Dear design office,

We build small indexing and lifting axes for a large packaging-machine manufacturer, who reopens our prices every year. We need an AC servo motor with a holding brake and a built-in encoder, 20,000 a year. It is a middle-priced product. Cost matters, but a motor that fails in the field costs us the contract.

It runs from our customer's 200 V three-phase drive and gives 200 W: 0.637 N m at 3,000 rpm continuously, 1.91 N m at peak, and 4,500 rpm at most. With the power cut, the brake must hold the rated torque. The cabinet releases it with 24 V, give or take a tenth. The drive expects 256 sine and cosine periods a turn, an index and three commutation signals, from a 5 V supply.

The machine fixes the front: a 60 mm square flange, a pilot of 50 h7 standing 3 mm high, four 5.5 mm holes on a 70 mm circle, and a 14 h6 shaft ending 30 mm from the face with a 5 x 5 x 20 key. Our fitters drive the M5 screws from behind the motor. Belts pull the shaft with 245 N, 5 mm from its end, and 74 N acts along it. Bearings should last 20,000 hours at rated speed under that load.

Behind the face we have 150 mm, within the flange's square except on one side, where both leads leave. Each lead needs at least 200 mm free and an M17 connector. The axis can carry 2 kg of motor.

The air reaches 40 °C, the motor sits on an aluminium plate of about 250 x 250 x 6 mm, and the machines are hosed down, so we ask for IP55.

We assume you have a motor maker's usual shop, with winding, machining, presses, assembly and test, and suppliers for plastics, forgings, castings, profiles, rubber, powder metal, sheet work, magnets and electronics.

Kind regards,
Purchasing and Engineering

The designer's answer:

## What the axis asks of the motor

Rated torque at 3,000 rpm is 0.637 x 314 = 200 W. With a 34 mm stator bore and a 32 mm stack, the peak asks for a shear of 1.91 / (2π x 0.017² x 0.032) = 33 kPa in the air gap, and the rated point for 11 kPa. That is reasonable for strong magnets without a fan.

The belt load acts 29 mm ahead of the front bearing's middle, and the bearings stand 61.5 mm apart. The front one carries 245 x 90.5 / 61.5 = 361 N, the rear one 116 N.

## Filling 60 mm square and 150 mm of length

From the face rearward come the flange, the motor, a bracket with the rear bearing, the brake and the encoder: 12 + 57.5 + 4.5 + 40 + 1 + 20.5 = 135.5 mm.

| Choice | Taken | Alternative | Why the alternative loses |
|---|---|---|---|
| Body | Extruded tube between cast ends | Die-cast barrel | A core pin for a 3.5 mm screw hole 57.5 mm long would taper by 2 mm at 1° draft, so the holes need drilling |
| Stator | Ring of teeth, closed by a separate yoke | One-piece sheets, bobbins fitted from the bore | The bobbins are 11.6 mm wide outside; at the bore each has only 2π x 17 / 12 = 8.9 mm |
| Brake's place | Behind the rear bearing | Behind the flange | The shaft is over 15 mm thick there, but the hub's splines are only 13 mm at the root |
| Front bearing | 6202 | 6002 | Rated at about 5.6 kN, it misses 20,000 hours at this load |

Each corner of the body has a channel 11 mm deep. An M5 head of 8.5 mm clears it by about 1 mm, so the mounting screws and their key pass along the whole motor.

Frame and brake housing are aluminium. Their 77 cm³ weigh 0.21 kg; in steel it would be 0.61 kg, which takes the motor to its 2 kg limit. The housing uses the frame's extrusion end for end, which puts its screw holes beside the tie screws. One die serves both.

## Twelve coils that can be wound in the open

Twelve teeth face ten poles. Bobbins are wound alone, slid outward-in onto the teeth and shut in by the yoke. Bridges 0.5 mm thick hold the teeth together at the bore; they short some of the magnets' flux.

The yoke is 2.74 mm thick between the teeth. The warmed frame is shrunk on it with 0.09 mm of grip. That stresses the frame to about 0.09 / 55 x 69 GPa = 113 MPa, and more at its 2.3 mm walls by the channels, which has to be worked out against a yield near 170 MPa.

The magnets are 2.5 mm thick. Under 0.2 mm of glass tape they leave 0.5 mm of air. At 4,500 rpm each pulls outward with 0.0048 x 0.015 x 471² = 16 N. The tape alone carries this at 10 x 16 / (2π x 0.2 x 32) = 4 MPa, where glass banding bears hundreds.

A coil has 90 turns of 0.29 mm wire, about 2 Ω, and four in series make a phase. At about 1.1 A the copper gives off 3 x 1.1² x 8.1 = 29 W cold. Epoxy fills the slots and leads this heat to the frame. Torque at 3.3 A is estimated at 1.97 N m at the shaft, little above the 1.91 N m asked.

## A shaft located at the front

The 6202 is clamped between a shim at the flange's shoulder and a pressed plate. The 6000 behind floats against a 40 N wave washer, so heat can lengthen the shaft. With 74 + 40 N axially, the front bearing's equivalent load is 0.56 x 361 + 2 x 114 = 430 N. Its rating of about 7.7 kN gives some 30,000 hours at 3,000 rpm.

Bending at the front bearing is 245 x 29 = 7.1 N m, or 21 MPa in the 15 mm seat. The 14.3 mm ring groove in front of it sees 20 MPa, and a few times that at its corners; even five times, 100 MPa, is below C45's fatigue limit of about 250 MPa.

## Holding without power

Four 25 N springs press an armature on a splined friction disc, and the disc on a fixed plate. Two faces at a mean radius of 17.6 mm and a friction of 0.35 hold 2 x 0.35 x 100 x 0.0176 = 1.23 N m, almost twice the rated torque.

Ground spacers of 6.4 mm set the gap: 6.4 - 3.2 - 3.0 = 0.2 mm. The hot coil at 21.6 V is estimated to pull 159 N across the widest new gap, against the springs' 100 N.

## Keeping brake dust off the glass disc

A cast wall with a shaft seal parts brake and encoder. It also carries the light and the encoder board, so one piece sets their places. The sensor isn't in the model yet; its room is 0.9 mm high and begins 0.9 mm over the disc. The disc's hub is turned through the board to match the magnets, then clamped by one screw.

## Materials and processes at 20,000 a year

| Pieces | Material | Process, and what it asks |
|---|---|---|
| Flange, rear bracket, encoder carrier | A380 | Die-cast with draft; 0.5 mm of stock on turned faces |
| Frame, brake housing | 6063-T6 | Extruded, sawn, bored |
| Tooth, yoke and rotor sheets | M400-50A | Stamped, baked into packs |
| Bobbins, encoder cover | PBT-GF30 V0 | Injection-moulded; thin, even walls |
| Lead bushes, grommet | NBR | Compression-moulded |
| Shaft | C45 | Turned, knurled, ground |
| Brake magnet body, hub, spacers | Sintered steel | Pressed; working faces finished |
| Armature, end plate | S235 | Blanked, ground, nickel plated |
| Friction disc | Phenolic lining | Hot-pressed, faced, broached |
| Bearing plate | DC01 | Blanked, pressed, zinc plated |
| Balance rings | Brass | Stamped, drilled in balancing |
| Two circuit boards | FR4 | Etched |
| Encoder hub | 6061-T6 | Turned, slot milled |
| Brake springs | Spring steel | Coiled |
| Cover gasket | EPDM foam | Die-cut |

Bearings, magnets, O-rings, seal, code disc, light, screws and connectors are bought.

## Leads and water

The phase leads are anchored in the stator's resin and leave through a barbed bush. The brake's two wires have their own bush and join them in one sleeve with the earth wire. A steel clip inside the cover holds the encoder cable. The body's three metal joints have 1 mm O-rings, squeezed by 22%. The cover has a foam gasket, and steel sleeves stop its screws before the foam is crushed.

## Building and opening it

The potted stator goes into the warm frame. The balanced rotor, already in its flange, enters from the front; then come the bracket and four tie screws. The brake is stacked in place, so that its hub centres the disc. Housing, carrier, encoder and cover follow.

Four screws open the encoder, while the carrier's own screws still hold the housing. The brake is reached after encoder, carrier and housing come off, with its leads freed from their connector. A potted stator can't be rewound.

## Check against the brief

- **0.637 and 1.91 N m, 4,500 rpm, 200 V:** to be tested. The peak has about 3% in hand; back-EMF at top speed is estimated at 171 V. Peak torque at 3,000 rpm needs about 199 V, which leaves no reserve: the buyer has to confirm the drive's output, and below 199 V the coils need fewer turns and more current.
- **Brake holds rated torque:** met by calculation, 1.23 N m; friction to be tested.
- **Release at 24 V less a tenth:** to be tested. At a tenth more, the cold coil gives off 7 x 1.1² = 8.5 W; its temperature is still to be calculated.
- **Encoder signals:** 256 lines, index and commutation tracks are provided; a sensor that reads them on 5 V must be chosen; to be tested.
- **Flange, pilot, shaft, key, screws from behind:** met: 60 mm square, 50 h7 x 3, 14 h6 x 30, 5 x 5 x 20, and four 5.5 mm holes on 70 mm with 1 mm round the heads.
- **Shaft load and 20,000 hours:** met by calculation for fatigue, about 30,000 hours; the grease's life is to be tested.
- **150 mm, within the square:** met, 135.5 mm long and 60 mm square outside the leads' side.
- **2 kg:** met, about 1.5 kg and two connectors of 56 g; to be weighed.
- **Leads:** met, each over 230 mm, with M17 connectors.
- **40 °C air:** to be tested; the winding is estimated at 103 °C on a dark plate and 122 °C on a bare one, against 130 °C for its bobbins.
- **IP55:** missed at the shaft, where only the bearing's own lips seal, and not ensured at the power connector, whose seal grips six single wires instead of one jacket. The encoder's connector is bought to IP67 when mated, and its seal grips a round 6.6 mm cable, but IP67 stands for immersion and doesn't cover the water jets of IP55. The other joints are to be tested. Before release the flange needs a lip seal in front of the 6202, with bearing life, peak torque and the winding's temperature worked out again for its room and drag, and the power connector needs an IP55 rating, when mated, that holds on its six wires. The encoder's connector needs a rating against jets as well, such as IP66/IP67. The model still lacks this seal, a power connector with that rating and an encoder connector rated against jets.
- **Volume:** the tooling suits 20,000 a year, as a casting die lasts some 100,000 shots; capacity to wind 240,000 stator coils a year isn't shown and needs planning.
- **Price:** not costed; parts, labour and tooling must be before release.

Two more weak spots remain. Play in the splines and at the armature lets the held shaft turn by up to 0.9°. The brake's gap can't be reset, and wear is expected to stop its release at about 0.33 mm. Both stay open: the buyer must say whether the axis bears that turn and how often it stops on the brake, from what speed and with what inertia. From this and the lining's wear rate we can calculate the wear.

design.py (build123d, millimetres) builds the pieces and their assembly, and ends with product, the parts list, where each made piece names the folder of its shop programs. Its other words: bodies: what moves as one, the first standing still; joins: how the copies of a body hold; joints: a tree, each at 0 in the pose drawn; after: joints that move first; flexible: thin and springy; stops: copies that meet at the end of a range; springs: their two ends; cables: drawn only; order: each copy with the way it comes from, and how far; show: about six seconds of the product at work; part_of: the larger machine; in_place: wound, tied or threaded where it sits; yearly: how many are made in a year; spec: the ratings, loads, sizes and flows of such a product; drives: what moves each axis; tolerances: datums, sizes and fits that matter, by piece. Part 1 of 3:

FILE: design.py
"""AC servo motor, 200 W, 60 mm flange, with holding brake and sine-cosine encoder.

The motor's pieces are built with z along the shaft toward the rear and y upward.
A station is a distance behind the mounting face.
"""
import math
from bisect import bisect
from functools import cache
from itertools import accumulate

from build123d import *


# ---- Body
SIDE = 60
LAND = 38  # flat of each side, between two corner channels
CHANNEL_R = 7
EDGE_R = 0.8
EAR_X, EAR_Y = 26.6, 15.6  # screw holes in the ears beside the channels
EXTRUDED_BORE = 53.4
EXTRUDED_HOLE = 3.5
SPIGOT_D, SPIGOT_H = 54, 2.5  # registers between the body's pieces
SPIGOT_PLAY = 0.05
CORD, RING_SEAT_AT, RING_SEAT_W, RING_SEAT_DEPTH = 1, 0.9, 1.3, 0.75  # an O-ring in a groove in the bore of each register
LEAD_IN = 0.3
STOCK = 0.5  # left on the castings for machining
DRAFT, CORE_DRAFT = 1, 3
M3_CLEAR = 3.4
PITCH = {2: 0.4, 3: 0.5}

# ---- Stations
FLANGE_T = 6
FRAME_Z, FRAME_L = 12, 57.5
BRACKET_Z, BRACKET_T = FRAME_Z + FRAME_L, 4.5
HOUSING_Z, HOUSING_L = BRACKET_Z + BRACKET_T, 40
GASKET_Z, GASKET_T, GASKET_SQUEEZE = HOUSING_Z + HOUSING_L, 1.5, 0.5  # foam, squeezed by a third
COVER_Z, COVER_L = GASKET_Z + GASKET_T - GASKET_SQUEEZE, 20.5

# ---- Front flange: the 60 mm servo flange, pilot 50 h7, four M5 on a 70 circle
FLANGE_R, FLANGE_CHAMFER = 4, 0.6
PILOT_D, PILOT_H = 50, 3
MOUNT_CIRCLE, MOUNT_HOLE = 70, 5.5
RECESS_D, RECESS_Z = 47, 0.5
FLANGE_BORE = 31
FLANGE_HUB_Z, FLANGE_ROOM_D = 11.5, 50.4
FLANGE_POCKET_R, FLANGE_POCKET_W, FLANGE_POCKET_ARC, FLANGE_POCKET_Z = 22.4, 4.2, 36, 3.5  # six pockets between ribs
TIE_TAP, TIE_DRILL = 6.5, 8
TIE_CORE_D, EAR_CORE_D, CAST_R = 2.5, 3.8, 0.6  # cored holes that keep the ears thin

# ---- Bearings: bore, outside, width, shoulder of the inner ring
FRONT_BEARING = (15, 35, 11, 21.4)  # 6202
REAR_BEARING = (10, 26, 8, 15.1)  # 6000
BEARING_CORNER = 0.6
FRONT_BEARING_Z = -1.5
FRONT_SHOULDER_Z = FRONT_BEARING_Z + FRONT_BEARING[2]
SHIM_OD, SHIM_ID, SHIM_T = 34.9, 25, 0.3  # DIN 988, chosen so that the plate just clamps the outer ring
SEAT_END_Z = FRONT_SHOULDER_Z + SHIM_T
REAR_BEARING_Z = BRACKET_Z - REAR_BEARING[2]
RING_T, RING_GROOVE_W = 1, 1.1  # DIN 471 grooves
FRONT_GROOVE_D, FRONT_RING_D = 14.3, 18.4
REAR_GROOVE_D = 9.6
CIRCLIP_BACK, CIRCLIP_LUG, CIRCLIP_EYE = 1.7, 3.2, 1.3
WAVE_OD, WAVE_ID, WAVE_T, WAVE_H, WAVE_PRESS = 25.6, 21.6, 0.3, 1.5, 0.04  # as fitted

# ---- Bearing plate
PLATE_T, PLATE_D, PLATE_HOLE = 0.76, 46.6, 20
PLATE_Z = RECESS_Z
PLATE_CUP_R, PLATE_CUP_ANGLE = 17.8, 75
PLATE_STEP_R, PLATE_STEP_W, PLATE_STEP_H = 15.6, 0.7, 0.5
PLATE_BEND_R = 1.1
PLATE_SCREW_R, PLATE_SCREW_HOLE, PLATE_SCREW_ANGLE = 21.3, 2.2, 90
PLATE_TAP, PLATE_DRILL = 5, 6.2

# ---- Rear bracket
NOTCH_R, NOTCH_DEPTH = 3.1, 2.6
BRACKET_HUB_D, BRACKET_HUB_H, BRACKET_BORE = 32, 8.5, 18
BRACKET_RING_ID, BRACKET_POCKET_ID, BRACKET_POCKET_R, BRACKET_WEB_Z = 51, 34.4, 2, 1.5
BRACKET_RIB_W = 6

# ---- Lead outlets
POWER_BUSH, BRAKE_BUSH = (21, 11.5, 63), (12.6, 9, 78.7)  # plates: width, length, station of the middle
POWER_HOLE, BRAKE_HOLE = (7, 63), (4.5, 79.7)  # under them: diameter, station
BUSH_R, BUSH_LIP = 2, 0.8
BUSH_BARB, BUSH_NOSE, BUSH_SEAL_H, BUSH_GRIP = 0.6, 1, 2, 0.2
PHASE_WIRE_R, BRAKE_WIRE_R, POWER_COLLAR_BORE = 1.25, 0.9, 4.4
POWER_COLLAR_D, POWER_COLLAR_H = 7.5, 17
BRAKE_COLLAR_D, BRAKE_COLLAR_H = 4.8, 3.5
EARTH_X, EARTH_Z = 15.5, 59
EARTH_TAP, EARTH_DRILL = 4.6, 5.4  # blind, so that no water passes
LUG_D, LUG_T, LUG_NECK, LUG_ANGLE, LUG_BARREL_D, LUG_BARREL_L = 6, 0.8, 5.9, 42, 3.4, 4.6
SHRINK_D, SHRINK_FROM, SHRINK_L = 4.8, 0.5, 8.1
WASHER_D, WASHER_T = 6, 0.4

# ---- Stator
TEETH = 12
SHEET_T, SHEETS = 0.5, 64  # the packs are stacked to height, within half a sheet
STACK_Z, STACK_L = 20, SHEET_T * SHEETS
STACK_MIDDLE = STACK_Z + STACK_L / 2
STATOR_D, STATOR_BORE = 55, 34
STATOR_GRIP = 0.09  # shrink fit, which still grips with the frame at 100 C
TOOTH_W, TOOTH_ROOT, TOOTH_END, TOOTH_ANGLE = 4.5, 17.75, 24.6, 15
BRIDGE_T, BRIDGE_ARC = 0.5, 6
YOKE_FLAT, YOKE_CORNER_R = 24.1, 4  # the yoke is thinnest in the corners between its flats
TOOTH_SIDE_PLAY, TOOTH_END_PLAY = 0.05, 0.02
BOBBIN_WALL, BOBBIN_PLAY, BOBBIN_END_PLAY, YOKE_PLAY = 0.8, 0.05, 0.3, 0.1
BOBBIN_IN, BOBBIN_OUT = TOOTH_ROOT + BOBBIN_PLAY, YOKE_FLAT - YOKE_PLAY
BOBBIN_IN_W, BOBBIN_OUT_W, BOBBIN_Z = 9.4, 11.6, 15.6
GUIDE_RIB_H, GUIDE_RIB_TIP = 0.5, 2
COIL_IN_T, COIL_OUT_T = 1.67, 2.9  # build at the inner and outer flange: room for 92 turns of 0.34 over the enamel, of which 90 are wound
COIL_WIRE_D, COIL_WRAP_L = 0.35, 1.1
PIN_X, PIN_Y, PIN_BOSS_W, PIN_BOSS_Z = 25.2, 3, 2.6, 55.2  # terminal pins for start and finish of the wire
PIN_D, PIN_L, PIN_FOOT_D, PIN_FOOT_L, PIN_HOLE = 0.8, 3.4, 1.06, 2, 1
STAR_BOARD_Z, STAR_BOARD_OD, STAR_BOARD_ID, STAR_BOARD_T = 56.8, 53.4, 35.4, 1
STAR_BOARD_HOLE, PHASE_PAD_R, PHASE_ANGLES = 1.1, 20.4, (60, 120, 90)
POTTING_Z, POTTING_END_Z, POTTING_ID, POTTING_WEB, POTTING_PLAY = 15, 59.4, 34.4, 0.38, 0.2
LEAD_BLOCK_R, LEAD_BLOCK_ARC, LEAD_BLOCK_Z, LEAD_SLOPE = 24.3, 76, 66, 30  # resin that anchors the phase leads

# ---- Rotor
POLES = 10
CORE_D, CORE_BORE, CORE_RIB_W, CORE_RIB_H = 27.5, 16, 1, 0.6
MAGNET_T, MAGNET_L, MAGNET_ARC, GLUE = 2.5, 31.5, 31, 0.05
MAGNET_R = CORE_D / 2 + GLUE
WRAP_T = 0.2
BALANCE_D, BALANCE_T = 32, 1.52

# ---- Brake
BRAKE_D, BRAKE_REGISTER, BRAKE_BORE, BRAKE_BODY_L = 51.8, 52, 17, 25  # the hub passes through body and armature
GROOVE_ID, GROOVE_OD, GROOVE_DEPTH = 26, 39, 21.6
BRAKE_CIRCLE_R = 22.7
BRAKE_SCREW_ANGLE, CARRIER_ANGLE, SPRING_ANGLES = 0, 60, (30, 150, 210, 330)
SPRING_D, SPRING_WIRE, SPRING_FREE, SPRING_COILS = 4, 0.7, 16.6, 12
SPRING_POCKET_D, SPRING_POCKET = 4.4, 12
LEAD_SLOT_W, LEAD_TONGUE_Y, BRAKE_LEAD_Z, ARMATURE_FLAT = 6, 21.6, 92, 23.5  # the leads lie in the slot and over the flat while the housing goes on
SPOOL_PLAY, SPOOL_ROOM, SPOOL_WALL, SPOOL_TAPER, SPOOL_L, SPOOL_R = 0.2, 0.7, 0.9, 0.1, 20.9, 0.4
POTTING_SINK = 0.3  # under the pole face
BRAKE_GAP = 0.2  # 0.16 to 0.24, from ground spacers, a ground armature and a faced disc
ARMATURE_T, LINING_T, END_PLATE_T = 3.2, 3, 2.5
END_PLATE_D, END_PLATE_BORE, END_PLATE_EAR_W = 40, 20, 10
LINING_D, LINING_ID, LINING_RELIEF = 38.4, 32, 0.3  # it bears on its outer ring only
SPACER_D, SPACER_BORE, SPACER_L = 6.2, 3.2, BRAKE_GAP + ARMATURE_T + LINING_T
GUIDE_W, BRAKE_PLATE_R = 6.3, 1.5
SPLINES, SPLINE_MINOR, SPLINE_MAJOR, SPLINE_W, SPLINE_PLAY, SPLINE_R = 6, 13, 16, 3.5, 0.04, 0.3  # ISO 14, 6 x 13 x 16
HUB_BORE, HUB_L, HUB_BEVEL, HUB_BEVEL_FLAT = 8.5, 8, 0.7, 0.2
POLE_Z = HOUSING_Z + BRAKE_BODY_L
SPOOL_Z = POLE_Z - GROOVE_DEPTH
ARMATURE_Z = POLE_Z + BRAKE_GAP
LINING_Z = ARMATURE_Z + ARMATURE_T
END_PLATE_Z = LINING_Z + LINING_T
HUB_Z = LINING_Z - 3

# ---- Encoder
CARRIER_D, CARRIER_T, CARRIER_BORE = 55, 3, 9  # the end wall between brake and encoder
CARRIER_Z = GASKET_Z - CARRIER_T
SHAFT_SEAL = (8, 12, 3)  # bore, outside, width
SEAL_BOSS_D, SEAL_BOSS_H, SEAL_LIP_GRIP = 17, 1.5, 0.05
CARRIER_RING_T, CARRIER_RING_H = 2, 7
POST_R, POST_D, POST_DRAFT, POST_ANGLE, DOWEL_ANGLES = 17, 4.8, 2, 90, (30, 150)
DOWEL_D, DOWEL_L, DOWEL_DEPTH = 2, 6, 4  # ISO 2338 m6
TRACK_R, LED_BOSS_D, LED_BOSS_H, LED_POCKET_D = 11, 8.5, 5, 5.5  # the light passes the disc at this radius
LED_FLANGE_D, LED_CAN_D, LED_CAN_H, LED_H = 5.4, 4.7, 3.4, 4.6  # TO-46
LED_CHANNEL_W, LED_CHANNEL_Z, LED_LEAD_R = 3.175, 1.6, 22
DISC_D, DISC_BORE, DISC_T, DISC_Z, SENSOR_GAP, SENSOR_H = 26, 11.6, 1, 119.4, 0.9, 0.9
DISC_HUB_Z, DISC_HUB_D, DISC_HUB_BORE, DISC_SEAT_D, DISC_SEAT_T = 114.6, 11, 8, 15, 1.5
DISC_PILOT_D = 11.4  # the disc is centred by its tracks on a spindle, and then bonded
NOSE_END_Z, DISC_NOSE_D, SETTING_SLOT_W, SETTING_SLOT_DEPTH = 124.4, 9, 1.587, 1  # a forked key turns the hub through the board
ENCODER_BOARD_Z, BOARD_T = DISC_Z + DISC_T + SENSOR_GAP + SENSOR_H, 1.6
ENCODER_BOARD_D, ENCODER_BOARD_BORE, ENCODER_BOARD_HOLE, BOARD_DOWEL_HOLE, BOARD_DOWEL_SLOT = 40, 10.5, 2.4, 2.05, 2.6
SOCKET_R, SOCKET_DEPTH, SOCKET_H, SOCKET_WALL, WAY_PITCH = 14.6, 4.05, 4.25, 1, 1.25  # JST GH, side entry
PLUG_L, PLUG_H, PLUG_Z, PLUG_IN, PLUG_GRIP = 5.7, 2.8, 0.5, 3.3, 0.04
CORES, CORE_RING_R, CORE_LOOP_R, SOCKET_ANGLE = 10, 1.5, 2.5, 270
CLIP_BORE, CLIP_T, CLIP_W, CLIP_X, CLIP_Y = 6.2, 0.5, 5, 6.7, 22.6

# ---- Shaft: end 14 h6 x 30 with a 5 x 5 x 20 key
SHAFT_D, SHAFT_REACH, SHAFT_STEP_Z, SHAFT_CHAMFER = 14, 30, -4.2, 0.3
SHAFT_END_Z = DISC_Z
COLLAR_D, CORE_SEAT_D, NECK_D, BRAKE_NECK_D, HUB_SEAT_D, DISC_HUB_SEAT_D = 18, 16.08, 13, 9.8, 8.56, 7.99  # core and hub seats are knurled
CORE_SEAT_END_Z, REAR_SEAT_END_Z = 54.5, 72
CENTRE_D, CENTRE_DEPTH = 2.5, 5
SHAFT_TAP, SHAFT_DRILL = 6, 7.5
KEY_W, KEY_L, KEYWAY_DEPTH, KEYWAY_W = 5, 20, 3, 4.98  # DIN 6885, keyway P9
KEY_ANGLE = 180

# ---- Cover and grommet
COVER_WALL, COVER_TAB_T = 2, 5
COVER_ARM_W, COVER_SQUARE = 24, 43
COVER_OUT_R, COVER_CORNER_R, COVER_IN_R, COVER_EDGE_R, COVER_DRAFT = 1, 2, 3, 0.5, 0.7
COVER_BOSS_D, COVER_HOLE = 7.8, 4.6
LIMITER_D, LIMITER_BORE, LIMITER_L = 4.5, 3.2, GASKET_T - GASKET_SQUEEZE + COVER_TAB_T  # the cover screws clamp the housing through these
GASKET_BORE, GASKET_INSET = 53, 0.1
GROMMET_W, GROMMET_LIP, GROMMET_SLOT_W = 11, 1, 8
GROMMET_BOSS_D, GROMMET_BOSS_H, GROMMET_BOSS_Z, GROMMET_BEAD_D, GROMMET_BEAD_H = 8, 5, 14.4, 8.6, 1.5
GROMMET_SQUEEZE = 0.2
CABLE_Z = COVER_Z + GROMMET_BOSS_Z
CLIP_Z = CABLE_Z - CLIP_BORE / 2 - CLIP_T

# ---- Leads and M17 connectors, in the product's frame
AXIS_HEIGHT = SIDE / 2
CABLE_D, WIRE_D, BRAKE_WIRE_D, CORE_WIRE_D = 6.6, 1.5, 1.3, 0.7
NUT_AF, NUT_D, NUT_L, NUT_END_R = 19, 20, 10, 2.5
SHELL_D, SHELL_L, BARREL_D, BARREL_END, NOSE_D, NOSE_AF, CONNECTOR_L = 19, 18, 16.6, 38, 16, 14.5, 47
GLAND_MOUTH, SEAL_D = 11.6, 9.6
GLAND_LIP, GLAND_D, CAGE_END, GLAND_END, CONTACT_Z, SEAL_SQUEEZE, SEAL_HOLES_R = 1, 13, 7, 9, 30, 0.35, 2.6
ENCODER_PLUG_AT, ENCODER_PLUG_HEADING = (102.2, 43.2, NUT_AF / 2), 57.5
POWER_PLUG_AT, POWER_PLUG_HEADING = (44, 84, NUT_AF / 2), 90
SLEEVE_WALL, SLEEVE_STEPS, SLEEVE_MOUTH = 0.5, 48, 15.5  # it begins that high above the body
TAPE_T, TAPE_STEPS = 0.3, 5
TAPE_FOOT_D, TAPE_FOOT_H, RISER_R, EARTH_RISER_ANGLE = 10.8, 12.5, 4.3, 250  # the tape binds earth and brake wires to the bush's collar
SLEEVE = [  # x, y, z, half width, half thickness
    (0, 63, SIDE + SLEEVE_MOUTH, 5.6, 5.6), (0, 63, 80, 5.9, 5.8), (0, 63, 84.5, 5.5, 5.4), (0.2, 63, 89, 5.8, 5.4), (0.4, 63, 93, 6.3, 5.2), (0.6, 63, 97.5, 7.1, 4.2),
    (1.2, 62.4, 101.5, 8.2, 3.4), (3.6, 60, 103.2, 8.2, 3), (6.6, 57, 101, 7.4, 3.6), (12.6, 50.8, 95, 7.2, 4.8), (17.6, 47.5, 89.2, 7.8, 5.4),
    (22.8, 45.5, 82.4, 8.2, 5.6), (28.8, 43.8, 74.2, 8, 5.6), (35.2, 42.4, 65.8, 7.4, 5.4), (42, 41, 57.4, 6.8, 5.4), (49, 40, 49, 6.6, 5.2),
    (56.6, 39.4, 40.6, 6.8, 5), (64.3, 39, 32.8, 7.4, 5), (70.8, 38.8, 26.2, 8, 5), (77, 38.6, 20, 8, 5), (82, 40, 15.2, 8, 4.4),
    (84, 43.8, 11.8, 8, 4), (82.2, 49, 9.4, 7.4, 4.2), (77, 53.6, 7.6, 6.8, 4.8), (70.4, 58, 7, 6.2, 5.2), (62.4, 62, 7.2, 6.2, 5.6),
    (54.4, 65, 8.2, 6.2, 6), (47.6, 69.6, 9, 6, 5.8), (44.6, 75, 9.5, 5.8, 5.8), (44, 80, 9.5, 5.8, 5.8), (44, 83.5, 9.5, 5.8, 5.8),
]
ENCODER_CABLE = [
    (0, 129.4, 66), (0.4, 128, 70.8), (1, 123.6, 74.4), (0.8, 116.4, 76), (-0.6, 105.3, 76.6), (-4.6, 85, 80.2), (-9.8, 64, 86.4), (-8.4, 50.5, 86.2),
    (-1.4, 39.4, 82.2), (6.6, 30, 75.2), (16.6, 23.6, 66.4), (29, 20.6, 53.6), (43.4, 20.6, 37.6), (56.9, 21.2, 25), (68.9, 21.8, 16.4), (81.8, 25.2, 11.4), (93.6, 33, 9.7),
]

BASE = (Align.CENTER, Align.CENTER, Align.MIN)
TOP = (Align.CENTER, Align.CENTER, Align.MAX)
SIDEWAYS = Plane.YZ  # its normal is the radius on which a tooth or a key lies


def polar(r, degrees):
    return r * math.cos(math.radians(degrees)), r * math.sin(math.radians(degrees))


def turned(point, degrees):
    return tuple(Vector(*point).rotate(Axis.Z, degrees))[:2]


def lean(height, degrees):
    return height * math.tan(math.radians(degrees))


def around(count, start=0):
    return [start + 360 * k / count for k in range(count)]


TIE_HOLES = [turned((EAR_X, EAR_Y), a) for a in around(4)]
COVER_HOLES = [(-x, y) for x, y in TIE_HOLES]  # the same extrusion, end for end


def profile(points):
    """Half the section of a round piece, from (radius, z) corners."""
    with BuildSketch(Plane.XZ) as sketch:
        Polygon(*points, align=None)
        if sketch.face().normal_at().Z < 0:
            add(-sketch.face(), mode=Mode.REPLACE)
    return sketch.sketch


def blind_hole(d, depth, thread=0, thread_depth=0):
    """A drilled hole down from z = 0 with the drill's point, tapped over thread_depth."""
    mouth = [(thread / 2, 0), (thread / 2, -thread_depth), (d / 2, -thread_depth)] if thread else [(d / 2, 0)]
    with BuildPart() as hole:
        revolve(profile([(0, 0), *mouth, (d / 2, -depth), (0, -depth - lean(d / 2, 31))]), Axis.Z)
    return hole.part


def tapped_hole(thread, thread_depth, depth):
    return blind_hole(thread - PITCH[thread], depth, thread, thread_depth)


def ring_seat(bore, z, inward):
    """(radius, z) corners of a register's mouth: lead-in, land and the groove for its O-ring."""
    r, near, far = bore / 2, z + inward * RING_SEAT_AT, z + inward * (RING_SEAT_AT + RING_SEAT_W)
    return [(r + LEAD_IN, z), (r, z + inward * LEAD_IN), (r, near), (r + RING_SEAT_DEPTH, near), (r + RING_SEAT_DEPTH, far), (r, far)]


def wire_way(d, *corners):
    """The middle of a wire of that diameter, bent at three diameters."""
    with BuildLine() as line:
        FilletPolyline(*corners, radius=3 * d)
    return line.wire()


def wire_room(d, path):
    with BuildPart() as room:
        with BuildSketch(Plane(path.position_at(0), z_dir=path.tangent_at(0))):
            Circle(d / 2)
        sweep(path=path)
    return room.part


def rings(part, z, beyond=0):
    """The circles at that height that are larger than a radius."""
    return part.edges().filter_by(GeomType.CIRCLE).filter_by_position(Axis.Z, z - 0.01, z + 0.01).filter_by(lambda e: e.radius > beyond)


def body_outline(inset=0, z=0):
    """The body's section: a square with four corner channels."""
    with BuildSketch(Plane.XY.offset(z)) as sketch:
        Rectangle(SIDE - 2 * inset, SIDE - 2 * inset)
        with GridLocations(SIDE, SIDE, 2, 2):
            RectangleRounded(SIDE - LAND + 2 * inset, SIDE - LAND + 2 * inset, CHANNEL_R + inset, mode=Mode.SUBTRACT)
        fillet([v for v in sketch.vertices() if max(abs(v.X), abs(v.Y)) > SIDE / 2 - inset - 0.01], EDGE_R)
    return sketch.sketch


# ================================================================ Body

@cache
def front_flange_casting():
    with BuildPart() as casting:
        parting = Plane.XY.offset(FLANGE_CHAMFER)
        with BuildSketch(parting) as plate:
            RectangleRounded(SIDE, SIDE, FLANGE_R)
        extrude(amount=FLANGE_T - FLANGE_CHAMFER, taper=DRAFT)
        extrude(plate.sketch, amount=FLANGE_CHAMFER + STOCK, dir=(0, 0, -1), taper=45)
        extrude(body_outline(z=FLANGE_CHAMFER), amount=FRAME_Z + STOCK - FLANGE_CHAMFER, taper=DRAFT)
        # Pilot ring and spigot
        with BuildSketch(Plane.XY.offset(-STOCK)):
            Circle(PILOT_D / 2 + STOCK)
        extrude(amount=STOCK - PILOT_H, taper=CORE_DRAFT)
        with BuildSketch(Plane.XY.offset(FRAME_Z + STOCK)):
            Circle(SPIGOT_D / 2 + STOCK)
        extrude(amount=SPIGOT_H - STOCK, taper=CORE_DRAFT)
        # Cored recess, bearing seat and room for the end turns
        front, rear, seat = -PILOT_H, FRAME_Z + SPIGOT_H, FRONT_BEARING[1] / 2
        revolve(profile([
            (0, front), (RECESS_D / 2 - STOCK + 0.1, front), (RECESS_D / 2 - STOCK - 0.1, RECESS_Z - STOCK), (seat - STOCK + 0.2, RECESS_Z - STOCK),
            (seat - STOCK - 0.3, SEAT_END_Z - STOCK), (FLANGE_BORE / 2 - STOCK, SEAT_END_Z - STOCK), (FLANGE_BORE / 2 - STOCK + 0.2, FLANGE_HUB_Z),
            (FLANGE_ROOM_D / 2, FLANGE_HUB_Z), (FLANGE_ROOM_D / 2 + lean(rear - FLANGE_HUB_Z, CORE_DRAFT), rear), (0, rear)]), Axis.Z, mode=Mode.SUBTRACT)
        for z in (-STOCK, RECESS_Z - STOCK, FLANGE_HUB_Z):
            fillet(rings(casting, z, seat), CAST_R)
        # Pockets; every other rib takes a screw of the bearing plate
        with BuildLine() as arc:
            CenterArc((0, 0), FLANGE_POCKET_R, PLATE_SCREW_ANGLE + 30 - FLANGE_POCKET_ARC / 2, FLANGE_POCKET_ARC)
        with BuildSketch(Plane.XY.offset(FLANGE_HUB_Z)):
            with PolarLocations(0, 6):
                SlotArc(arc.line.edge(), FLANGE_POCKET_W)
        extrude(amount=FLANGE_HUB_Z - FLANGE_POCKET_Z, dir=(0, 0, -1), taper=CORE_DRAFT, mode=Mode.SUBTRACT)
        fillet(rings(casting, FLANGE_POCKET_Z), CAST_R)
        for places, d in ((TIE_HOLES, TIE_CORE_D), (COVER_HOLES, EAR_CORE_D)):
            with BuildSketch(Plane.XY.offset(FRAME_Z + STOCK)):
                with Locations(*places):
                    Circle(d / 2)
            extrude(amount=-TIE_DRILL, taper=2 * DRAFT, mode=Mode.SUBTRACT)
        fillet(rings(casting, FRAME_Z + STOCK - TIE_DRILL) + rings(casting, FRAME_Z + STOCK, SPIGOT_D / 2), CAST_R)
    return casting.part


def make_front_flange():
    far, seat, spigot = SIDE, FRONT_BEARING[1] / 2, (SPIGOT_D - SPIGOT_PLAY) / 2
    with BuildPart() as flange:
        add(front_flange_casting())
        # Turned from the front: mounting face, pilot, recess, bearing seat and shoulder
        revolve(profile([
            (0, -far), (far, -far), (far, 0), (PILOT_D / 2, 0), (PILOT_D / 2, LEAD_IN - PILOT_H), (PILOT_D / 2 - LEAD_IN, -PILOT_H),
            (RECESS_D / 2, -PILOT_H), (RECESS_D / 2, RECESS_Z), (seat + LEAD_IN, RECESS_Z), (seat, RECESS_Z + LEAD_IN), (seat, SEAT_END_Z),
            (FLANGE_BORE / 2, SEAT_END_Z), (FLANGE_BORE / 2, FRAME_Z), (0, FRAME_Z)]), Axis.Z, mode=Mode.SUBTRACT)
        # Turned from the rear: joint face and spigot
        end = FRAME_Z + SPIGOT_H
        revolve(profile([(0, end), (spigot - LEAD_IN, end), (spigot, end - LEAD_IN), (spigot, FRAME_Z), (far, FRAME_Z), (far, far), (0, far)]), Axis.Z, mode=Mode.SUBTRACT)
        with PolarLocations(MOUNT_CIRCLE / 2, 4, 45):
            Hole(MOUNT_HOLE / 2)
        with Locations(Plane.XY.offset(FRAME_Z)), Locations(*TIE_HOLES):
            add(tapped_hole(3, TIE_TAP, TIE_DRILL), mode=Mode.SUBTRACT)
        with Locations(*[Location((*polar(PLATE_SCREW_R, a), RECESS_Z), (180, 0, 0)) for a in around(3, PLATE_SCREW_ANGLE)]):
            add(tapped_hole(2, PLATE_TAP, PLATE_DRILL), mode=Mode.SUBTRACT)
    return flange.part


def plate_section(inner, outer):
    """The pressed section from one radius to another; z = 0 is the back of the rim."""
    rim = -PLATE_T / 2
    cup = rim + FRONT_BEARING_Z - PLATE_Z
    step = cup - PLATE_STEP_H
    with BuildSketch(Plane.XZ) as sketch:
        with BuildLine():
            FilletPolyline((inner, step), (PLATE_STEP_R - PLATE_STEP_W, step), (PLATE_STEP_R, cup), (PLATE_CUP_R, cup),
                           (PLATE_CUP_R + lean(rim - cup, 90 - PLATE_CUP_ANGLE), rim), (outer, rim), radius=PLATE_BEND_R)
        trace(line_width=PLATE_T)
    return sketch.sketch


def make_bearing_plate():
    with BuildPart() as plate:
        revolve(plate_section(PLATE_HOLE / 2, PLATE_D / 2), Axis.Z)
        with PolarLocations(PLATE_SCREW_R, 3, PLATE_SCREW_ANGLE):
            Hole(PLATE_SCREW_HOLE / 2)
    return plate.part


def lead_hole(hole, start):
    """A lead's hole on the top face of a piece that begins at that station."""
    with BuildSketch(Plane((0, SIDE / 2, hole[1] - start), (1, 0, 0), (0, 1, 0))) as sketch:
        Circle(hole[0] / 2)
    return sketch.sketch


def make_frame():
    shoulder = STACK_Z - FRAME_Z
    with BuildPart() as frame:
        extrude(body_outline(), amount=FRAME_L)
        with Locations(*TIE_HOLES):
            Hole(EXTRUDED_HOLE / 2)
        # Seat of the flange's spigot, and the stator's seat with its shoulder
        revolve(profile([
            (0, 0), *ring_seat(SPIGOT_D, 0, 1), (SPIGOT_D / 2, shoulder), (STATOR_D / 2, shoulder),
            *reversed(ring_seat(STATOR_D, FRAME_L, -1)), (0, FRAME_L)]), Axis.Z, mode=Mode.SUBTRACT)
        extrude(lead_hole(POWER_HOLE, FRAME_Z), amount=-SIDE / 4, mode=Mode.SUBTRACT)
        with Locations(Plane((EARTH_X, SIDE / 2, EARTH_Z - FRAME_Z), (1, 0, 0), (0, 1, 0))):
            add(tapped_hole(3, EARTH_TAP, EARTH_DRILL), mode=Mode.SUBTRACT)
    return frame.part


@cache
def rear_bracket_casting():
    rear, seat = BRACKET_T + STOCK, REAR_BEARING[1] / 2
    with BuildPart() as casting:
        extrude(body_outline(z=-STOCK), amount=rear + STOCK, taper=DRAFT)
        for z, d, reach in ((-STOCK, STATOR_D, STOCK - SPIGOT_H), (rear, SPIGOT_D, SPIGOT_H - STOCK), (-SPIGOT_H, BRACKET_HUB_D - STOCK, SPIGOT_H - BRACKET_HUB_H)):  # spigots and hub
            with BuildSketch(Plane.XY.offset(z)):
                Circle(d / 2 + STOCK)
            extrude(amount=reach, taper=CORE_DRAFT)
            fillet([ring for ring in rings(casting, z) if abs(ring.radius - d / 2 - STOCK) < 0.01], CAST_R)
        # Six pockets between ribs, which take the screws of brake and encoder carrier in turn
        with BuildSketch(Plane.XY.offset(-SPIGOT_H)) as pockets:
            Circle(BRACKET_RING_ID / 2)
            Circle(BRACKET_POCKET_ID / 2, mode=Mode.SUBTRACT)
            with PolarLocations(BRAKE_CIRCLE_R, 6, BRAKE_SCREW_ANGLE):
                Rectangle(BRAKE_CIRCLE_R, BRACKET_RIB_W, mode=Mode.SUBTRACT)
            fillet(pockets.vertices(), BRACKET_POCKET_R)
        extrude(amount=SPIGOT_H + BRACKET_WEB_Z, taper=CORE_DRAFT, mode=Mode.SUBTRACT)
        fillet(casting.edges().filter_by_position(Axis.Z, BRACKET_WEB_Z - 0.01, BRACKET_WEB_Z + 0.01), CAST_R)
        # Cored bearing seat, shaft hole and the brake's register
        front, end = -BRACKET_HUB_H, BRACKET_T + SPIGOT_H
        revolve(profile([
            (0, front), (seat - STOCK + 0.2, front), (seat - STOCK - 0.3, WAVE_H - STOCK), (BRACKET_BORE / 2 - STOCK - 0.1, WAVE_H - STOCK), (BRACKET_BORE / 2 - STOCK + 0.1, rear),
            (BRAKE_REGISTER / 2 - STOCK, rear), (BRAKE_REGISTER / 2 - STOCK + 0.1, end), (0, end)]), Axis.Z, mode=Mode.SUBTRACT)
        fillet(rings(casting, WAVE_H - STOCK, BRACKET_BORE / 2), CAST_R)
        fillet(rings(casting, rear, BRACKET_HUB_D / 2).sort_by(SortBy.RADIUS)[0], CAST_R)
    return casting.part


def make_rear_bracket():
    far, seat, end = SIDE, REAR_BEARING[1] / 2, BRACKET_T + SPIGOT_H
    front_spigot, rear_spigot = (STATOR_D - SPIGOT_PLAY) / 2, (SPIGOT_D - SPIGOT_PLAY) / 2
    with BuildPart() as bracket:
        add(rear_bracket_casting())
        # Turned from the front: joint face, spigot, hub face and bearing seat
        inner = BRACKET_RING_ID / 2 - STOCK
        revolve(profile([
            (0, -far), (far, -far), (far, 0), (front_spigot, 0), (front_spigot, LEAD_IN - SPIGOT_H), (front_spigot - LEAD_IN, -SPIGOT_H), (inner, -SPIGOT_H),
            (inner, -BRACKET_HUB_H), (seat + LEAD_IN, -BRACKET_HUB_H), (seat, LEAD_IN - BRACKET_HUB_H), (seat, WAVE_H), (0, WAVE_H)]), Axis.Z, mode=Mode.SUBTRACT)
        # Turned from the rear: joint face, spigot, the brake's register and the shaft hole
        revolve(profile([
            (0, 0), (BRACKET_BORE / 2, 0), (BRACKET_BORE / 2, BRACKET_T), (BRAKE_REGISTER / 2, BRACKET_T), (BRAKE_REGISTER / 2, end), (rear_spigot - LEAD_IN, end),
            (rear_spigot, end - LEAD_IN), (rear_spigot, BRACKET_T), (far, BRACKET_T), (far, far), (0, far)]), Axis.Z, mode=Mode.SUBTRACT)
        # Seats for the heads of the tie screws, open at the edge
        with BuildSketch(Plane.XY.offset(BRACKET_T)):
            with PolarLocations(0, 4), Locations((EAR_X + NOTCH_R, EAR_Y + NOTCH_R)):
                RectangleRounded(4 * NOTCH_R, 4 * NOTCH_R, NOTCH_R)
        extrude(amount=-NOTCH_DEPTH, mode=Mode.SUBTRACT)
        with Locations(*TIE_HOLES):
            Hole(M3_CLEAR / 2)
        with Locations(*COVER_HOLES):
            Hole(3 / 2)
        with PolarLocations(BRAKE_CIRCLE_R, 6, BRAKE_SCREW_ANGLE):
            Hole(3 / 2)
    return bracket.part


def make_brake_housing():
    bore, seat, front, shoulder = EXTRUDED_BORE / 2, CARRIER_D / 2, SPIGOT_H + STOCK, CARRIER_Z - HOUSING_Z
    with BuildPart() as housing:
        extrude(body_outline(), amount=HOUSING_L)
        with Locations(*COVER_HOLES):
            Hole(EXTRUDED_HOLE / 2)
        # Seats for the bracket's spigot and the encoder carrier
        revolve(profile([
            (0, 0), *ring_seat(SPIGOT_D, 0, 1), (SPIGOT_D / 2, front), (bore, front + LEAD_IN), (bore, shoulder), (seat, shoulder),
            (seat, HOUSING_L - LEAD_IN), (seat + LEAD_IN, HOUSING_L), (0, HOUSING_L)]), Axis.Z, mode=Mode.SUBTRACT)
        extrude(lead_hole(BRAKE_HOLE, HOUSING_Z), amount=-SIDE / 4, mode=Mode.SUBTRACT)
    return housing.part


def make_cover_gasket():
    with BuildPart() as gasket:
        extrude(body_outline(GASKET_INSET), amount=GASKET_T)
        Hole(GASKET_BORE / 2)
        with Locations(*COVER_HOLES):
            Hole(LIMITER_D / 2)
    return gasket.part


def cover_outline(inset=0, z=0):
    """The cover's stepped section: a cross on a square."""
    with BuildSketch(Plane.XY.offset(z)) as sketch:
        Rectangle(COVER_SQUARE - 2 * inset, COVER_SQUARE - 2 * inset)
        Rectangle(SIDE - 2 * inset, COVER_ARM_W - 2 * inset)
        Rectangle(COVER_ARM_W - 2 * inset, SIDE - 2 * inset)
        corners = sketch.vertices().group_by(lambda v: round(min(abs(v.X), abs(v.Y)) + max(abs(v.X), abs(v.Y)), 3))
        for group, radius in zip(corners, (COVER_IN_R + inset, max(COVER_OUT_R - inset, EDGE_R), max(COVER_CORNER_R - inset, EDGE_R))):
            fillet([v for v in sketch.vertices() if any(v.distance_to(c) < 0.01 for c in group)], radius)
    return sketch.sketch


def grommet_slot():
    with BuildSketch(Plane((0, SIDE / 2 - 2 * COVER_WALL, 0), (1, 0, 0), (0, -1, 0))) as sketch:
        Trapezoid(GROMMET_SLOT_W + lean(COVER_L, COVER_DRAFT), COVER_L - COVER_WALL, 90 - COVER_DRAFT, align=(Align.CENTER, Align.MIN))
    return sketch.sketch


@cache
def cover_skin():
    with BuildPart() as skin:
        extrude(cover_outline(), amount=COVER_L, taper=COVER_DRAFT)
        fillet(skin.faces().sort_by(Axis.Z)[-1].edges(), COVER_EDGE_R)
        extrude(body_outline(), amount=COVER_TAB_T, taper=COVER_DRAFT)
    return skin.part


def make_encoder_cover():
    with BuildPart() as cover:
        add(cover_skin())
        # The tabs are hollow but for the screw bosses
        with BuildPart(mode=Mode.SUBTRACT):
            loft([body_outline(COVER_WALL + lean(z, COVER_DRAFT), z) for z in (0, COVER_TAB_T - COVER_WALL)], ruled=True)
            with BuildSketch(Plane.XY.offset(COVER_TAB_T - COVER_WALL)):
                with Locations(*COVER_HOLES):
                    Circle(COVER_BOSS_D / 2)
            extrude(amount=COVER_WALL - COVER_TAB_T, taper=COVER_DRAFT, mode=Mode.SUBTRACT)
        with BuildPart(mode=Mode.SUBTRACT) as room:
            loft([cover_outline(COVER_WALL + lean(z, COVER_DRAFT), z) for z in (0, COVER_L - COVER_WALL)], ruled=True)
            fillet(room.faces().sort_by(Axis.Z)[-1].edges(), COVER_EDGE_R)
        extrude(grommet_slot(), amount=-3 * COVER_WALL, mode=Mode.SUBTRACT)
        with BuildSketch(Plane.XY.offset(COVER_TAB_T)):
            with Locations(*COVER_HOLES):
                Circle(COVER_HOLE / 2 + lean(COVER_TAB_T, COVER_DRAFT))
        extrude(amount=-COVER_TAB_T, taper=COVER_DRAFT, mode=Mode.SUBTRACT)
    return cover.part


def make_encoder_grommet():
    """Its lips pinch the cover's wall and its boss the cable; z = 0 is the cover's top face, y runs to the rear."""
    slot = COVER_L - COVER_WALL
    with BuildPart() as grommet:
        with BuildSketch(Plane.XY.offset(-GROMMET_SQUEEZE)):
            RectangleRounded(GROMMET_W, COVER_L - COVER_EDGE_R, GROMMET_LIP / 2, align=(Align.CENTER, Align.MIN))
        extrude(amount=GROMMET_LIP + GROMMET_SQUEEZE)
        with BuildSketch():
            Rectangle(GROMMET_SLOT_W + lean(COVER_L, COVER_DRAFT), slot, align=(Align.CENTER, Align.MIN))
        extrude(amount=-COVER_WALL)
        with BuildSketch(Plane.XY.offset(GROMMET_SQUEEZE - COVER_WALL)):  # inner lip
            RectangleRounded(GROMMET_W, slot, GROMMET_LIP / 2, align=(Align.CENTER, Align.MIN))
        extrude(amount=-GROMMET_LIP - GROMMET_SQUEEZE)
        with Locations((0, GROMMET_BOSS_Z, GROMMET_LIP)):
            Cylinder(GROMMET_BOSS_D / 2, GROMMET_BOSS_H, align=BASE)
            with Locations((0, 0, GROMMET_BOSS_H)):
                Cylinder(GROMMET_BEAD_D / 2, GROMMET_BEAD_H, align=TOP)
            Hole(CABLE_D / 2 - GROMMET_SQUEEZE)
    return grommet.part


def lead_bush(plate, hole, bore, collar_d, collar_h, wire_d, wires):
    """A plate with a collar, and a plug whose barb catches inside a wall of that bore. z = 0 is the body's top face, over the hole."""
    r = hole[0] / 2
    wall = SIDE / 2 - math.sqrt((bore / 2) ** 2 - r ** 2)
    with BuildPart() as bush:
        for z, inset in ((0, 0), (BUSH_LIP, BUSH_LIP / 2)):
            with BuildSketch(Plane.XY.offset(z)), Locations((0, plate[2] - hole[1])):
                RectangleRounded(plate[0] - 2 * inset, plate[1] - 2 * inset, BUSH_R - inset)
        loft(ruled=True)
        with BuildSketch():
            Circle(collar_d / 2)
        extrude(amount=collar_h, taper=DRAFT)
        # Plug and barb
        plug, barb = r + BUSH_GRIP / 2, r + BUSH_BARB
        revolve(profile([(0, 0), (plug, 0), (plug, -wall), (barb, -wall), (barb, -wall - BUSH_NOSE / 4), (r - LEAD_IN, -wall - BUSH_NOSE), (0, -wall - BUSH_NOSE)]), Axis.Z)
        # Each wire is tight in a hole of its own
        with Locations(*wires):
            Hole((wire_d - BUSH_GRIP) / 2)
        if collar_h > 2 * BUSH_SEAL_H:
            with Locations((0, 0, BUSH_SEAL_H)):
                Cylinder(POWER_COLLAR_BORE / 2, collar_h, align=BASE, mode=Mode.SUBTRACT)
    return bush.part


PHASE_WIRES = [polar(PHASE_WIRE_R, a) for a in (210, 330, 90)]
BRAKE_WIRES = [polar(BRAKE_WIRE_R, a) for a in (180, 0)]


def make_power_bush():
    return lead_bush(POWER_BUSH, POWER_HOLE, STATOR_D, POWER_COLLAR_D, POWER_COLLAR_H, WIRE_D, PHASE_WIRES)


def make_brake_bush():
    return lead_bush(BRAKE_BUSH, BRAKE_HOLE, EXTRUDED_BORE, BRAKE_COLLAR_D, BRAKE_COLLAR_H, BRAKE_WIRE_D, BRAKE_WIRES)


# ================================================================ Stator

def tooth_corners():
    """Outline of the twelve teeth, which hang together at the bore."""
    bridge = polar(STATOR_BORE / 2 + BRIDGE_T, (360 / TEETH - BRIDGE_ARC) / 2)
    half = [(TOOTH_END, TOOTH_W / 2), (TOOTH_ROOT, TOOTH_W / 2), bridge]
    tooth = [(x, -y) for x, y in reversed(half)] + half
    return [turned(p, a) for a in around(TEETH, TOOTH_ANGLE) for p in tooth]


def yoke_corners():
    """Inside of the yoke: a flat for each bobbin, notched for the end of its tooth."""
    side, floor = TOOTH_W / 2 + TOOTH_SIDE_PLAY, TOOTH_END + TOOTH_END_PLAY
    flat = [(YOKE_FLAT, -side), (floor, -side), (floor, side), (YOKE_FLAT, side), (YOKE_FLAT, lean(YOKE_FLAT, 180 / TEETH))]
    return [turned(p, a) for a in around(TEETH, TOOTH_ANGLE) for p in flat]


def make_tooth_lamination():
    with BuildPart() as sheet:
        with BuildSketch():
            Polygon(*tooth_corners(), align=None)
            Circle(STATOR_BORE / 2 + BRIDGE_T)
            Circle(STATOR_BORE / 2, mode=Mode.SUBTRACT)
        extrude(amount=SHEET_T)
    return sheet.part


def make_yoke_lamination():
    with BuildPart() as sheet:
        with BuildSketch() as ring:
            Circle((STATOR_D + STATOR_GRIP) / 2)
            Polygon(*yoke_corners(), align=None, mode=Mode.SUBTRACT)
            fillet(ring.face().inner_wires()[0].vertices().group_by(SortBy.DISTANCE)[-1], YOKE_CORNER_R)
        extrude(amount=SHEET_T)
    return sheet.part


def round_tooth(x, build):
    """The outline that lies that far round a tooth, at that radius; z = 0 is the stack's middle."""
    with BuildSketch(SIDEWAYS.offset(x)) as sketch:
        width, length = TOOTH_W + 2 * (BOBBIN_PLAY + build), STACK_L + 2 * (BOBBIN_END_PLAY + build)
        RectangleRounded(width, length, build) if build else Rectangle(width, length)
    return sketch.sketch


PIN_PLACES = [(PIN_X, y, PIN_BOSS_Z - STACK_MIDDLE) for y in (-PIN_Y, PIN_Y)]


def make_bobbin():
    front, rear, end = BOBBIN_Z - STACK_MIDDLE, STAR_BOARD_Z - STACK_MIDDLE, STACK_L / 2 + BOBBIN_END_PLAY
    with BuildPart() as bobbin:
        extrude(round_tooth(BOBBIN_IN, BOBBIN_WALL), amount=BOBBIN_OUT - BOBBIN_IN)
        # The flanges' rear ends carry the connection board
        for x, width, reach in ((BOBBIN_IN, BOBBIN_IN_W, BOBBIN_WALL), (BOBBIN_OUT, BOBBIN_OUT_W, -BOBBIN_WALL)):
            with BuildSketch(SIDEWAYS.offset(x)), Locations((0, (front + rear) / 2)):
                RectangleRounded(width, rear - front, COIL_IN_T)
            extrude(amount=reach)
        # A tapered rib leads the yoke's notch onto the tooth
        for z, width, height in ((-end, TOOTH_W, GUIDE_RIB_H), (front, GUIDE_RIB_TIP, GUIDE_RIB_H / 4)):
            with BuildSketch(Plane.XY.offset(z)), Locations((BOBBIN_OUT, 0)):
                Rectangle(height, width, align=(Align.MIN, Align.CENTER))
        loft(ruled=True)
        # Bosses for the terminal pins, and over them slots for the wire's ends
        root, tip = BOBBIN_OUT - BOBBIN_WALL, PIN_X + PIN_BOSS_W / 2
        with Locations(*[((root + tip) / 2, y, z) for _, y, z in PIN_PLACES]):
            Box(tip - root, PIN_BOSS_W, PIN_FOOT_L + BOBBIN_WALL, align=TOP)
            Box(tip - root, PIN_BOSS_W, PIN_L, align=BASE, mode=Mode.SUBTRACT)
        with Locations(*PIN_PLACES):
            Cylinder(PIN_HOLE / 2, PIN_FOOT_L, align=TOP, mode=Mode.SUBTRACT)
        extrude(round_tooth(BOBBIN_IN, 0), amount=BOBBIN_OUT - BOBBIN_IN, mode=Mode.SUBTRACT)
    return bobbin.part


def make_terminal_pin():
    foot, r = PIN_FOOT_D / 2, PIN_D / 2
    with BuildPart() as pin:
        revolve(profile([(0, -PIN_FOOT_L), (foot, -PIN_FOOT_L), (foot, 0), (r, 0), (r, PIN_L - 2 * LEAD_IN), (r / 4, PIN_L), (0, PIN_L)]), Axis.Z)
    return pin.part


def make_coil(pin_holes=True):
    inner, outer = BOBBIN_IN + BOBBIN_WALL, BOBBIN_OUT - BOBBIN_WALL
    with BuildPart() as coil:
        loft([round_tooth(inner, BOBBIN_WALL + COIL_IN_T), round_tooth(outer, BOBBIN_WALL + COIL_OUT_T)], ruled=True)
        extrude(round_tooth(inner, BOBBIN_WALL), amount=outer - inner, mode=Mode.SUBTRACT)
        # Each end of the wire is wrapped round its pin
        with Locations(*PIN_PLACES), Locations((0, 0, COIL_WIRE_D / 2)):
            Cylinder(PIN_D / 2 + COIL_WIRE_D, COIL_WRAP_L, align=BASE)
            with Locations((0, 0, COIL_WIRE_D)):
                Box(PIN_X - outer + COIL_WIRE_D, COIL_WIRE_D, COIL_WIRE_D, align=(Align.MAX, Align.CENTER, Align.CENTER))
            if pin_holes:
                Cylinder((PIN_D + GLUE) / 2, COIL_WRAP_L, align=BASE, mode=Mode.SUBTRACT)
    return coil.part

def phase_way(k):
    """A phase lead from its pad to the top of the frame; z is the station."""
    (x, y), (across, along) = polar(PHASE_PAD_R, PHASE_ANGLES[k]), PHASE_WIRES[k]
    station, aside = POWER_HOLE[1] + along, abs(x + across)
    knee = [(-across, y + lean(aside, LEAD_SLOPE), station)] if aside > WIRE_D else []
    return wire_way(WIRE_D, (x, y, STAR_BOARD_Z + STAR_BOARD_T), (x, y, station), *knee, (-across, SIDE / 2, station))


def make_potting():
    """The resin round end turns, connection board and phase leads, which runs through the slots between the coils; z = 0 is the stack's middle."""
    inner, outer, stack_end = BOBBIN_IN + BOBBIN_WALL, BOBBIN_OUT - BOBBIN_WALL, STACK_Z + STACK_L
    pole = [make_bobbin(), make_coil(pin_holes=False), extrude(round_tooth(BOBBIN_IN, 0), amount=BOBBIN_OUT - BOBBIN_IN), *(Pos(*p) * make_terminal_pin() for p in PIN_PLACES)]
    leads = [wire_room(WIRE_D, phase_way(k)) for k in range(3)]
    with BuildPart() as resin:
        with Locations((0, 0, -STACK_MIDDLE)):
            for bore, start, end in ((SPIGOT_D, POTTING_Z, STACK_Z), (STATOR_D, stack_end, POTTING_END_Z)):
                with Locations((0, 0, start)):
                    add(tube(bore - POTTING_PLAY, POTTING_ID, end - start))
        with BuildSketch(Plane.XZ.rotated((0, 0, 90 - LEAD_BLOCK_ARC / 2))), Locations((POTTING_ID / 2, POTTING_END_Z - STACK_MIDDLE)):
            Rectangle(LEAD_BLOCK_R - POTTING_ID / 2, LEAD_BLOCK_Z - POTTING_END_Z, align=Align.MIN)
        revolve(axis=Axis.Z, revolution_arc=LEAD_BLOCK_ARC)
        with PolarLocations((inner + outer) / 2, TEETH, TOOTH_ANGLE + 180 / TEETH):
            Box(outer - inner - BOBBIN_WALL, POTTING_WEB, STACK_L)
        with Locations((0, 0, -STACK_MIDDLE)):
            add(leads, mode=Mode.SUBTRACT)
            with Locations((0, 0, STAR_BOARD_Z)):
                add(tube(STAR_BOARD_OD, STAR_BOARD_ID, STAR_BOARD_T), mode=Mode.SUBTRACT)
        for piece in pole:
            with PolarLocations(0, TEETH, TOOTH_ANGLE):
                add(piece, mode=Mode.SUBTRACT)
    return resin.part


def make_connection_board():
    with BuildPart() as board:
        with BuildSketch():
            Circle(STAR_BOARD_OD / 2)
            Circle(STAR_BOARD_ID / 2, mode=Mode.SUBTRACT)
            with Locations(*[turned(p, a) for a in around(TEETH, TOOTH_ANGLE) for p in PIN_PLACES], *[polar(PHASE_PAD_R, a) for a in PHASE_ANGLES]):
                Circle(STAR_BOARD_HOLE / 2, mode=Mode.SUBTRACT)
        extrude(amount=STAR_BOARD_T)
    return board.part


# ================================================================ Rotor

SHAFT_STEPS = [  # diameter, and the station at which it ends
    (SHAFT_D, SHAFT_STEP_Z), (FRONT_BEARING[0], FRONT_SHOULDER_Z), (COLLAR_D, STACK_Z - BALANCE_T), (CORE_SEAT_D, CORE_SEAT_END_Z), (NECK_D, REAR_BEARING_Z),
    (REAR_BEARING[0], REAR_SEAT_END_Z), (BRAKE_NECK_D, HUB_Z), (HUB_SEAT_D, HUB_Z + HUB_L + LEAD_IN), (DISC_HUB_SEAT_D, SHAFT_END_Z),
]
SHAFT_GROOVES = [(FRONT_GROOVE_D, FRONT_BEARING_Z - RING_GROOVE_W), (REAR_GROOVE_D, BRACKET_Z)]


def shaft_corners():
    """(radius, station) from end to end, with a lead-in on every step that something is pushed over."""
    corners, start = [], -SHAFT_REACH
    for k, (d, end) in enumerate(SHAFT_STEPS):
        r = d / 2
        rise, fall = r - (SHAFT_STEPS[k - 1][0] / 2 if k else 0), r - (SHAFT_STEPS[k + 1][0] / 2 if k + 1 < len(SHAFT_STEPS) else 0)
        first, last = (step if step <= 2 * SHAFT_CHAMFER else SHAFT_CHAMFER for step in (rise, fall))
        corners += [(r - first, start), (r, start + first)] if rise > 0 else [(r, start)]
        corners += [(r, end - last), (r - last, end)] if fall > 0 and d != BRAKE_NECK_D else [(r, end)]
        start = end
    return [p for k, p in enumerate(corners) if not k or math.dist(p, corners[k - 1]) > 1e-6]


def make_shaft():
    with BuildPart() as shaft:
        revolve(profile([(0, -SHAFT_REACH), *shaft_corners(), (0, SHAFT_END_Z)]), Axis.Z)
        for d, z in SHAFT_GROOVES:
            with BuildSketch(Plane.XY.offset(z)):
                Circle(COLLAR_D / 2)
                Circle(d / 2, mode=Mode.SUBTRACT)
            extrude(amount=RING_GROOVE_W, mode=Mode.SUBTRACT)
        # Output keyway, open at the end
        with BuildSketch(SIDEWAYS.offset(SHAFT_D / 2)):
            with Locations((0, -SHAFT_REACH)):
                SlotCenterToCenter(2 * KEY_L, KEYWAY_W, rotation=90)
        extrude(amount=-KEYWAY_DEPTH, mode=Mode.SUBTRACT)
        with Locations(Location((0, 0, -SHAFT_REACH), (180, 0, 0))):
            add(blind_hole(CENTRE_D, CENTRE_DEPTH), mode=Mode.SUBTRACT)
        with Locations((0, 0, SHAFT_END_Z)):
            add(tapped_hole(3, SHAFT_TAP, SHAFT_DRILL), mode=Mode.SUBTRACT)
    return shaft.part


def make_rotor_lamination():
    with BuildPart() as sheet:
        with BuildSketch():
            Circle(CORE_D / 2)
            with PolarLocations(CORE_D / 2, POLES, 180 / POLES):  # ribs that space the magnets
                Rectangle(2 * CORE_RIB_H, CORE_RIB_W)
            Circle(CORE_BORE / 2, mode=Mode.SUBTRACT)
        extrude(amount=SHEET_T)
    return sheet.part


def make_magnet():
    with BuildPart() as magnet:
        with BuildSketch(Plane.XZ.rotated((0, 0, -MAGNET_ARC / 2))):
            with Locations((MAGNET_R, 0)):
                Rectangle(MAGNET_T, MAGNET_L, align=Align.MIN)
        revolve(axis=Axis.Z, revolution_arc=MAGNET_ARC)
    return magnet.part


def tube(outside, inside, length):
    with BuildPart() as part:
        with BuildSketch():
            Circle(outside / 2)
            Circle(inside / 2, mode=Mode.SUBTRACT)
        extrude(amount=length)
    return part.part


def make_balance_ring():
    return tube(BALANCE_D, CORE_BORE, BALANCE_T)


def make_magnet_wrap():
    return tube(2 * (MAGNET_R + MAGNET_T + WRAP_T), 2 * (MAGNET_R + MAGNET_T), STACK_L)


# ================================================================ Brake

def coil_room():
    """The coil's groove in plan, with the slot through which its leads go in and come out."""
    with BuildSketch() as sketch:
        Circle(GROOVE_OD / 2)
        Rectangle(LEAD_SLOT_W, SIDE / 2, align=(Align.CENTER, Align.MIN))
        Circle(GROOVE_ID / 2, mode=Mode.SUBTRACT)
    return sketch.sketch


def make_brake_magnet_body(grinding=0, drilled=True):
    with BuildPart() as body:
        with Locations((0, 0, -grinding)):
            add(tube(BRAKE_D, BRAKE_BORE, BRAKE_BODY_L + 2 * grinding))
        extrude(Pos(0, 0, BRAKE_BODY_L - GROOVE_DEPTH) * coil_room(), amount=BRAKE_BODY_L, mode=Mode.SUBTRACT)
        with PolarLocations(BRAKE_CIRCLE_R, 6, BRAKE_SCREW_ANGLE):
            Hole(M3_CLEAR / 2)
        if drilled:
            with Locations(*[(*polar(BRAKE_CIRCLE_R, a), BRAKE_BODY_L) for a in SPRING_ANGLES]):
                Cylinder(SPRING_POCKET_D / 2, SPRING_POCKET, align=TOP, mode=Mode.SUBTRACT)
    return body.part


SPOOL_IN, SPOOL_OUT = (GROOVE_ID + SPOOL_PLAY) / 2, (GROOVE_OD - SPOOL_ROOM) / 2


def make_brake_bobbin():
    with BuildPart() as spool:
        barrel, top = SPOOL_IN + SPOOL_WALL, SPOOL_L - SPOOL_WALL
        taper = lean(SPOOL_L / 2, DRAFT)
        revolve(profile([
            (SPOOL_IN, 0), (SPOOL_OUT, 0), (SPOOL_OUT, SPOOL_WALL - SPOOL_TAPER), (barrel + taper, SPOOL_WALL), (barrel + taper, top), (SPOOL_OUT, top + SPOOL_TAPER), (SPOOL_OUT, SPOOL_L),
            (SPOOL_IN + 1.5 * taper, SPOOL_L)]), Axis.Z)
        fillet(spool.edges().filter_by(GeomType.CIRCLE).filter_by(lambda e: abs(e.radius - barrel - taper) < 0.01), SPOOL_R)
    return spool.part


def make_brake_coil():
    with BuildPart() as coil:
        add(tube(2 * SPOOL_OUT - SPOOL_WALL / 2, 2 * (SPOOL_IN + SPOOL_WALL + lean(SPOOL_L / 2, DRAFT)), SPOOL_L - 2 * SPOOL_WALL))
        fillet(coil.edges().filter_by(GeomType.CIRCLE), SPOOL_R)
    return coil.part


def brake_way(x):
    """A brake lead from its splice on the coil, along the slot and up to the top of the housing; z is the station."""
    y = GROOVE_OD / 2 - SPOOL_TAPER
    return wire_way(BRAKE_WIRE_D, (x, y, BRAKE_LEAD_Z), (x, y, BRAKE_HOLE[1]), (x, SIDE / 2, BRAKE_HOLE[1]))


def make_brake_potting():
    """The resin that fills the groove round the coil, and anchors the leads in the foot of their slot."""
    inner, top = SPOOL_OUT - SPOOL_WALL, GROOVE_DEPTH - POTTING_SINK
    leads = [wire_room(BRAKE_WIRE_D, brake_way(x)) for x, _ in BRAKE_WIRES]
    with BuildPart() as resin:
        revolve(profile([(inner, 0), (GROOVE_OD / 2, 0), (GROOVE_OD / 2, top), (GROOVE_ID / 2, top), (GROOVE_ID / 2, SPOOL_L), (inner, SPOOL_L)]), Axis.Z)
        with Locations((0, inner)):
            Box(LEAD_SLOT_W, LEAD_TONGUE_Y - inner, top, align=(Align.CENTER, Align.MIN, Align.MIN))
        add(make_brake_bobbin(), mode=Mode.SUBTRACT)
        with Locations((0, 0, SPOOL_WALL)):
            add(make_brake_coil(), mode=Mode.SUBTRACT)
        with Locations((0, 0, -SPOOL_Z)):
            add(leads, mode=Mode.SUBTRACT)
    return resin.part


def make_brake_spring():
    return tube(SPRING_D, SPRING_D - 2 * SPRING_WIRE, SPRING_POCKET + BRAKE_GAP)


def armature_outline():
    """Three notches run on the spacers and three pass the carrier's screws; it fits either way round."""
    with BuildSketch() as sketch:
        Circle(BRAKE_D / 2)
        Rectangle(SIDE, 2 * ARMATURE_FLAT, mode=Mode.INTERSECT)
        with PolarLocations(BRAKE_D / 2, 6, BRAKE_SCREW_ANGLE):
            SlotCenterToCenter(BRAKE_D - 2 * BRAKE_CIRCLE_R + 2 * LEAD_IN, GUIDE_W, mode=Mode.SUBTRACT)
        fillet([v for v in sketch.vertices() if v.center().length > ARMATURE_FLAT], BRAKE_PLATE_R)
        Circle(BRAKE_BORE / 2, mode=Mode.SUBTRACT)
    return sketch.sketch


def end_plate_outline():
    with BuildSketch() as sketch:
        Circle(END_PLATE_D / 2)
        with PolarLocations(BRAKE_CIRCLE_R, 3, BRAKE_SCREW_ANGLE):
            Rectangle(BRAKE_CIRCLE_R, END_PLATE_EAR_W)
        Circle(BRAKE_D / 2, mode=Mode.INTERSECT)
        fillet(sketch.vertices().filter_by(lambda v: abs(v.Y) > 0.01), BRAKE_PLATE_R)
        Circle(END_PLATE_BORE / 2, mode=Mode.SUBTRACT)
    return sketch.sketch


def make_brake_armature():
    with BuildPart() as armature:
        extrude(armature_outline(), amount=ARMATURE_T)
    return armature.part
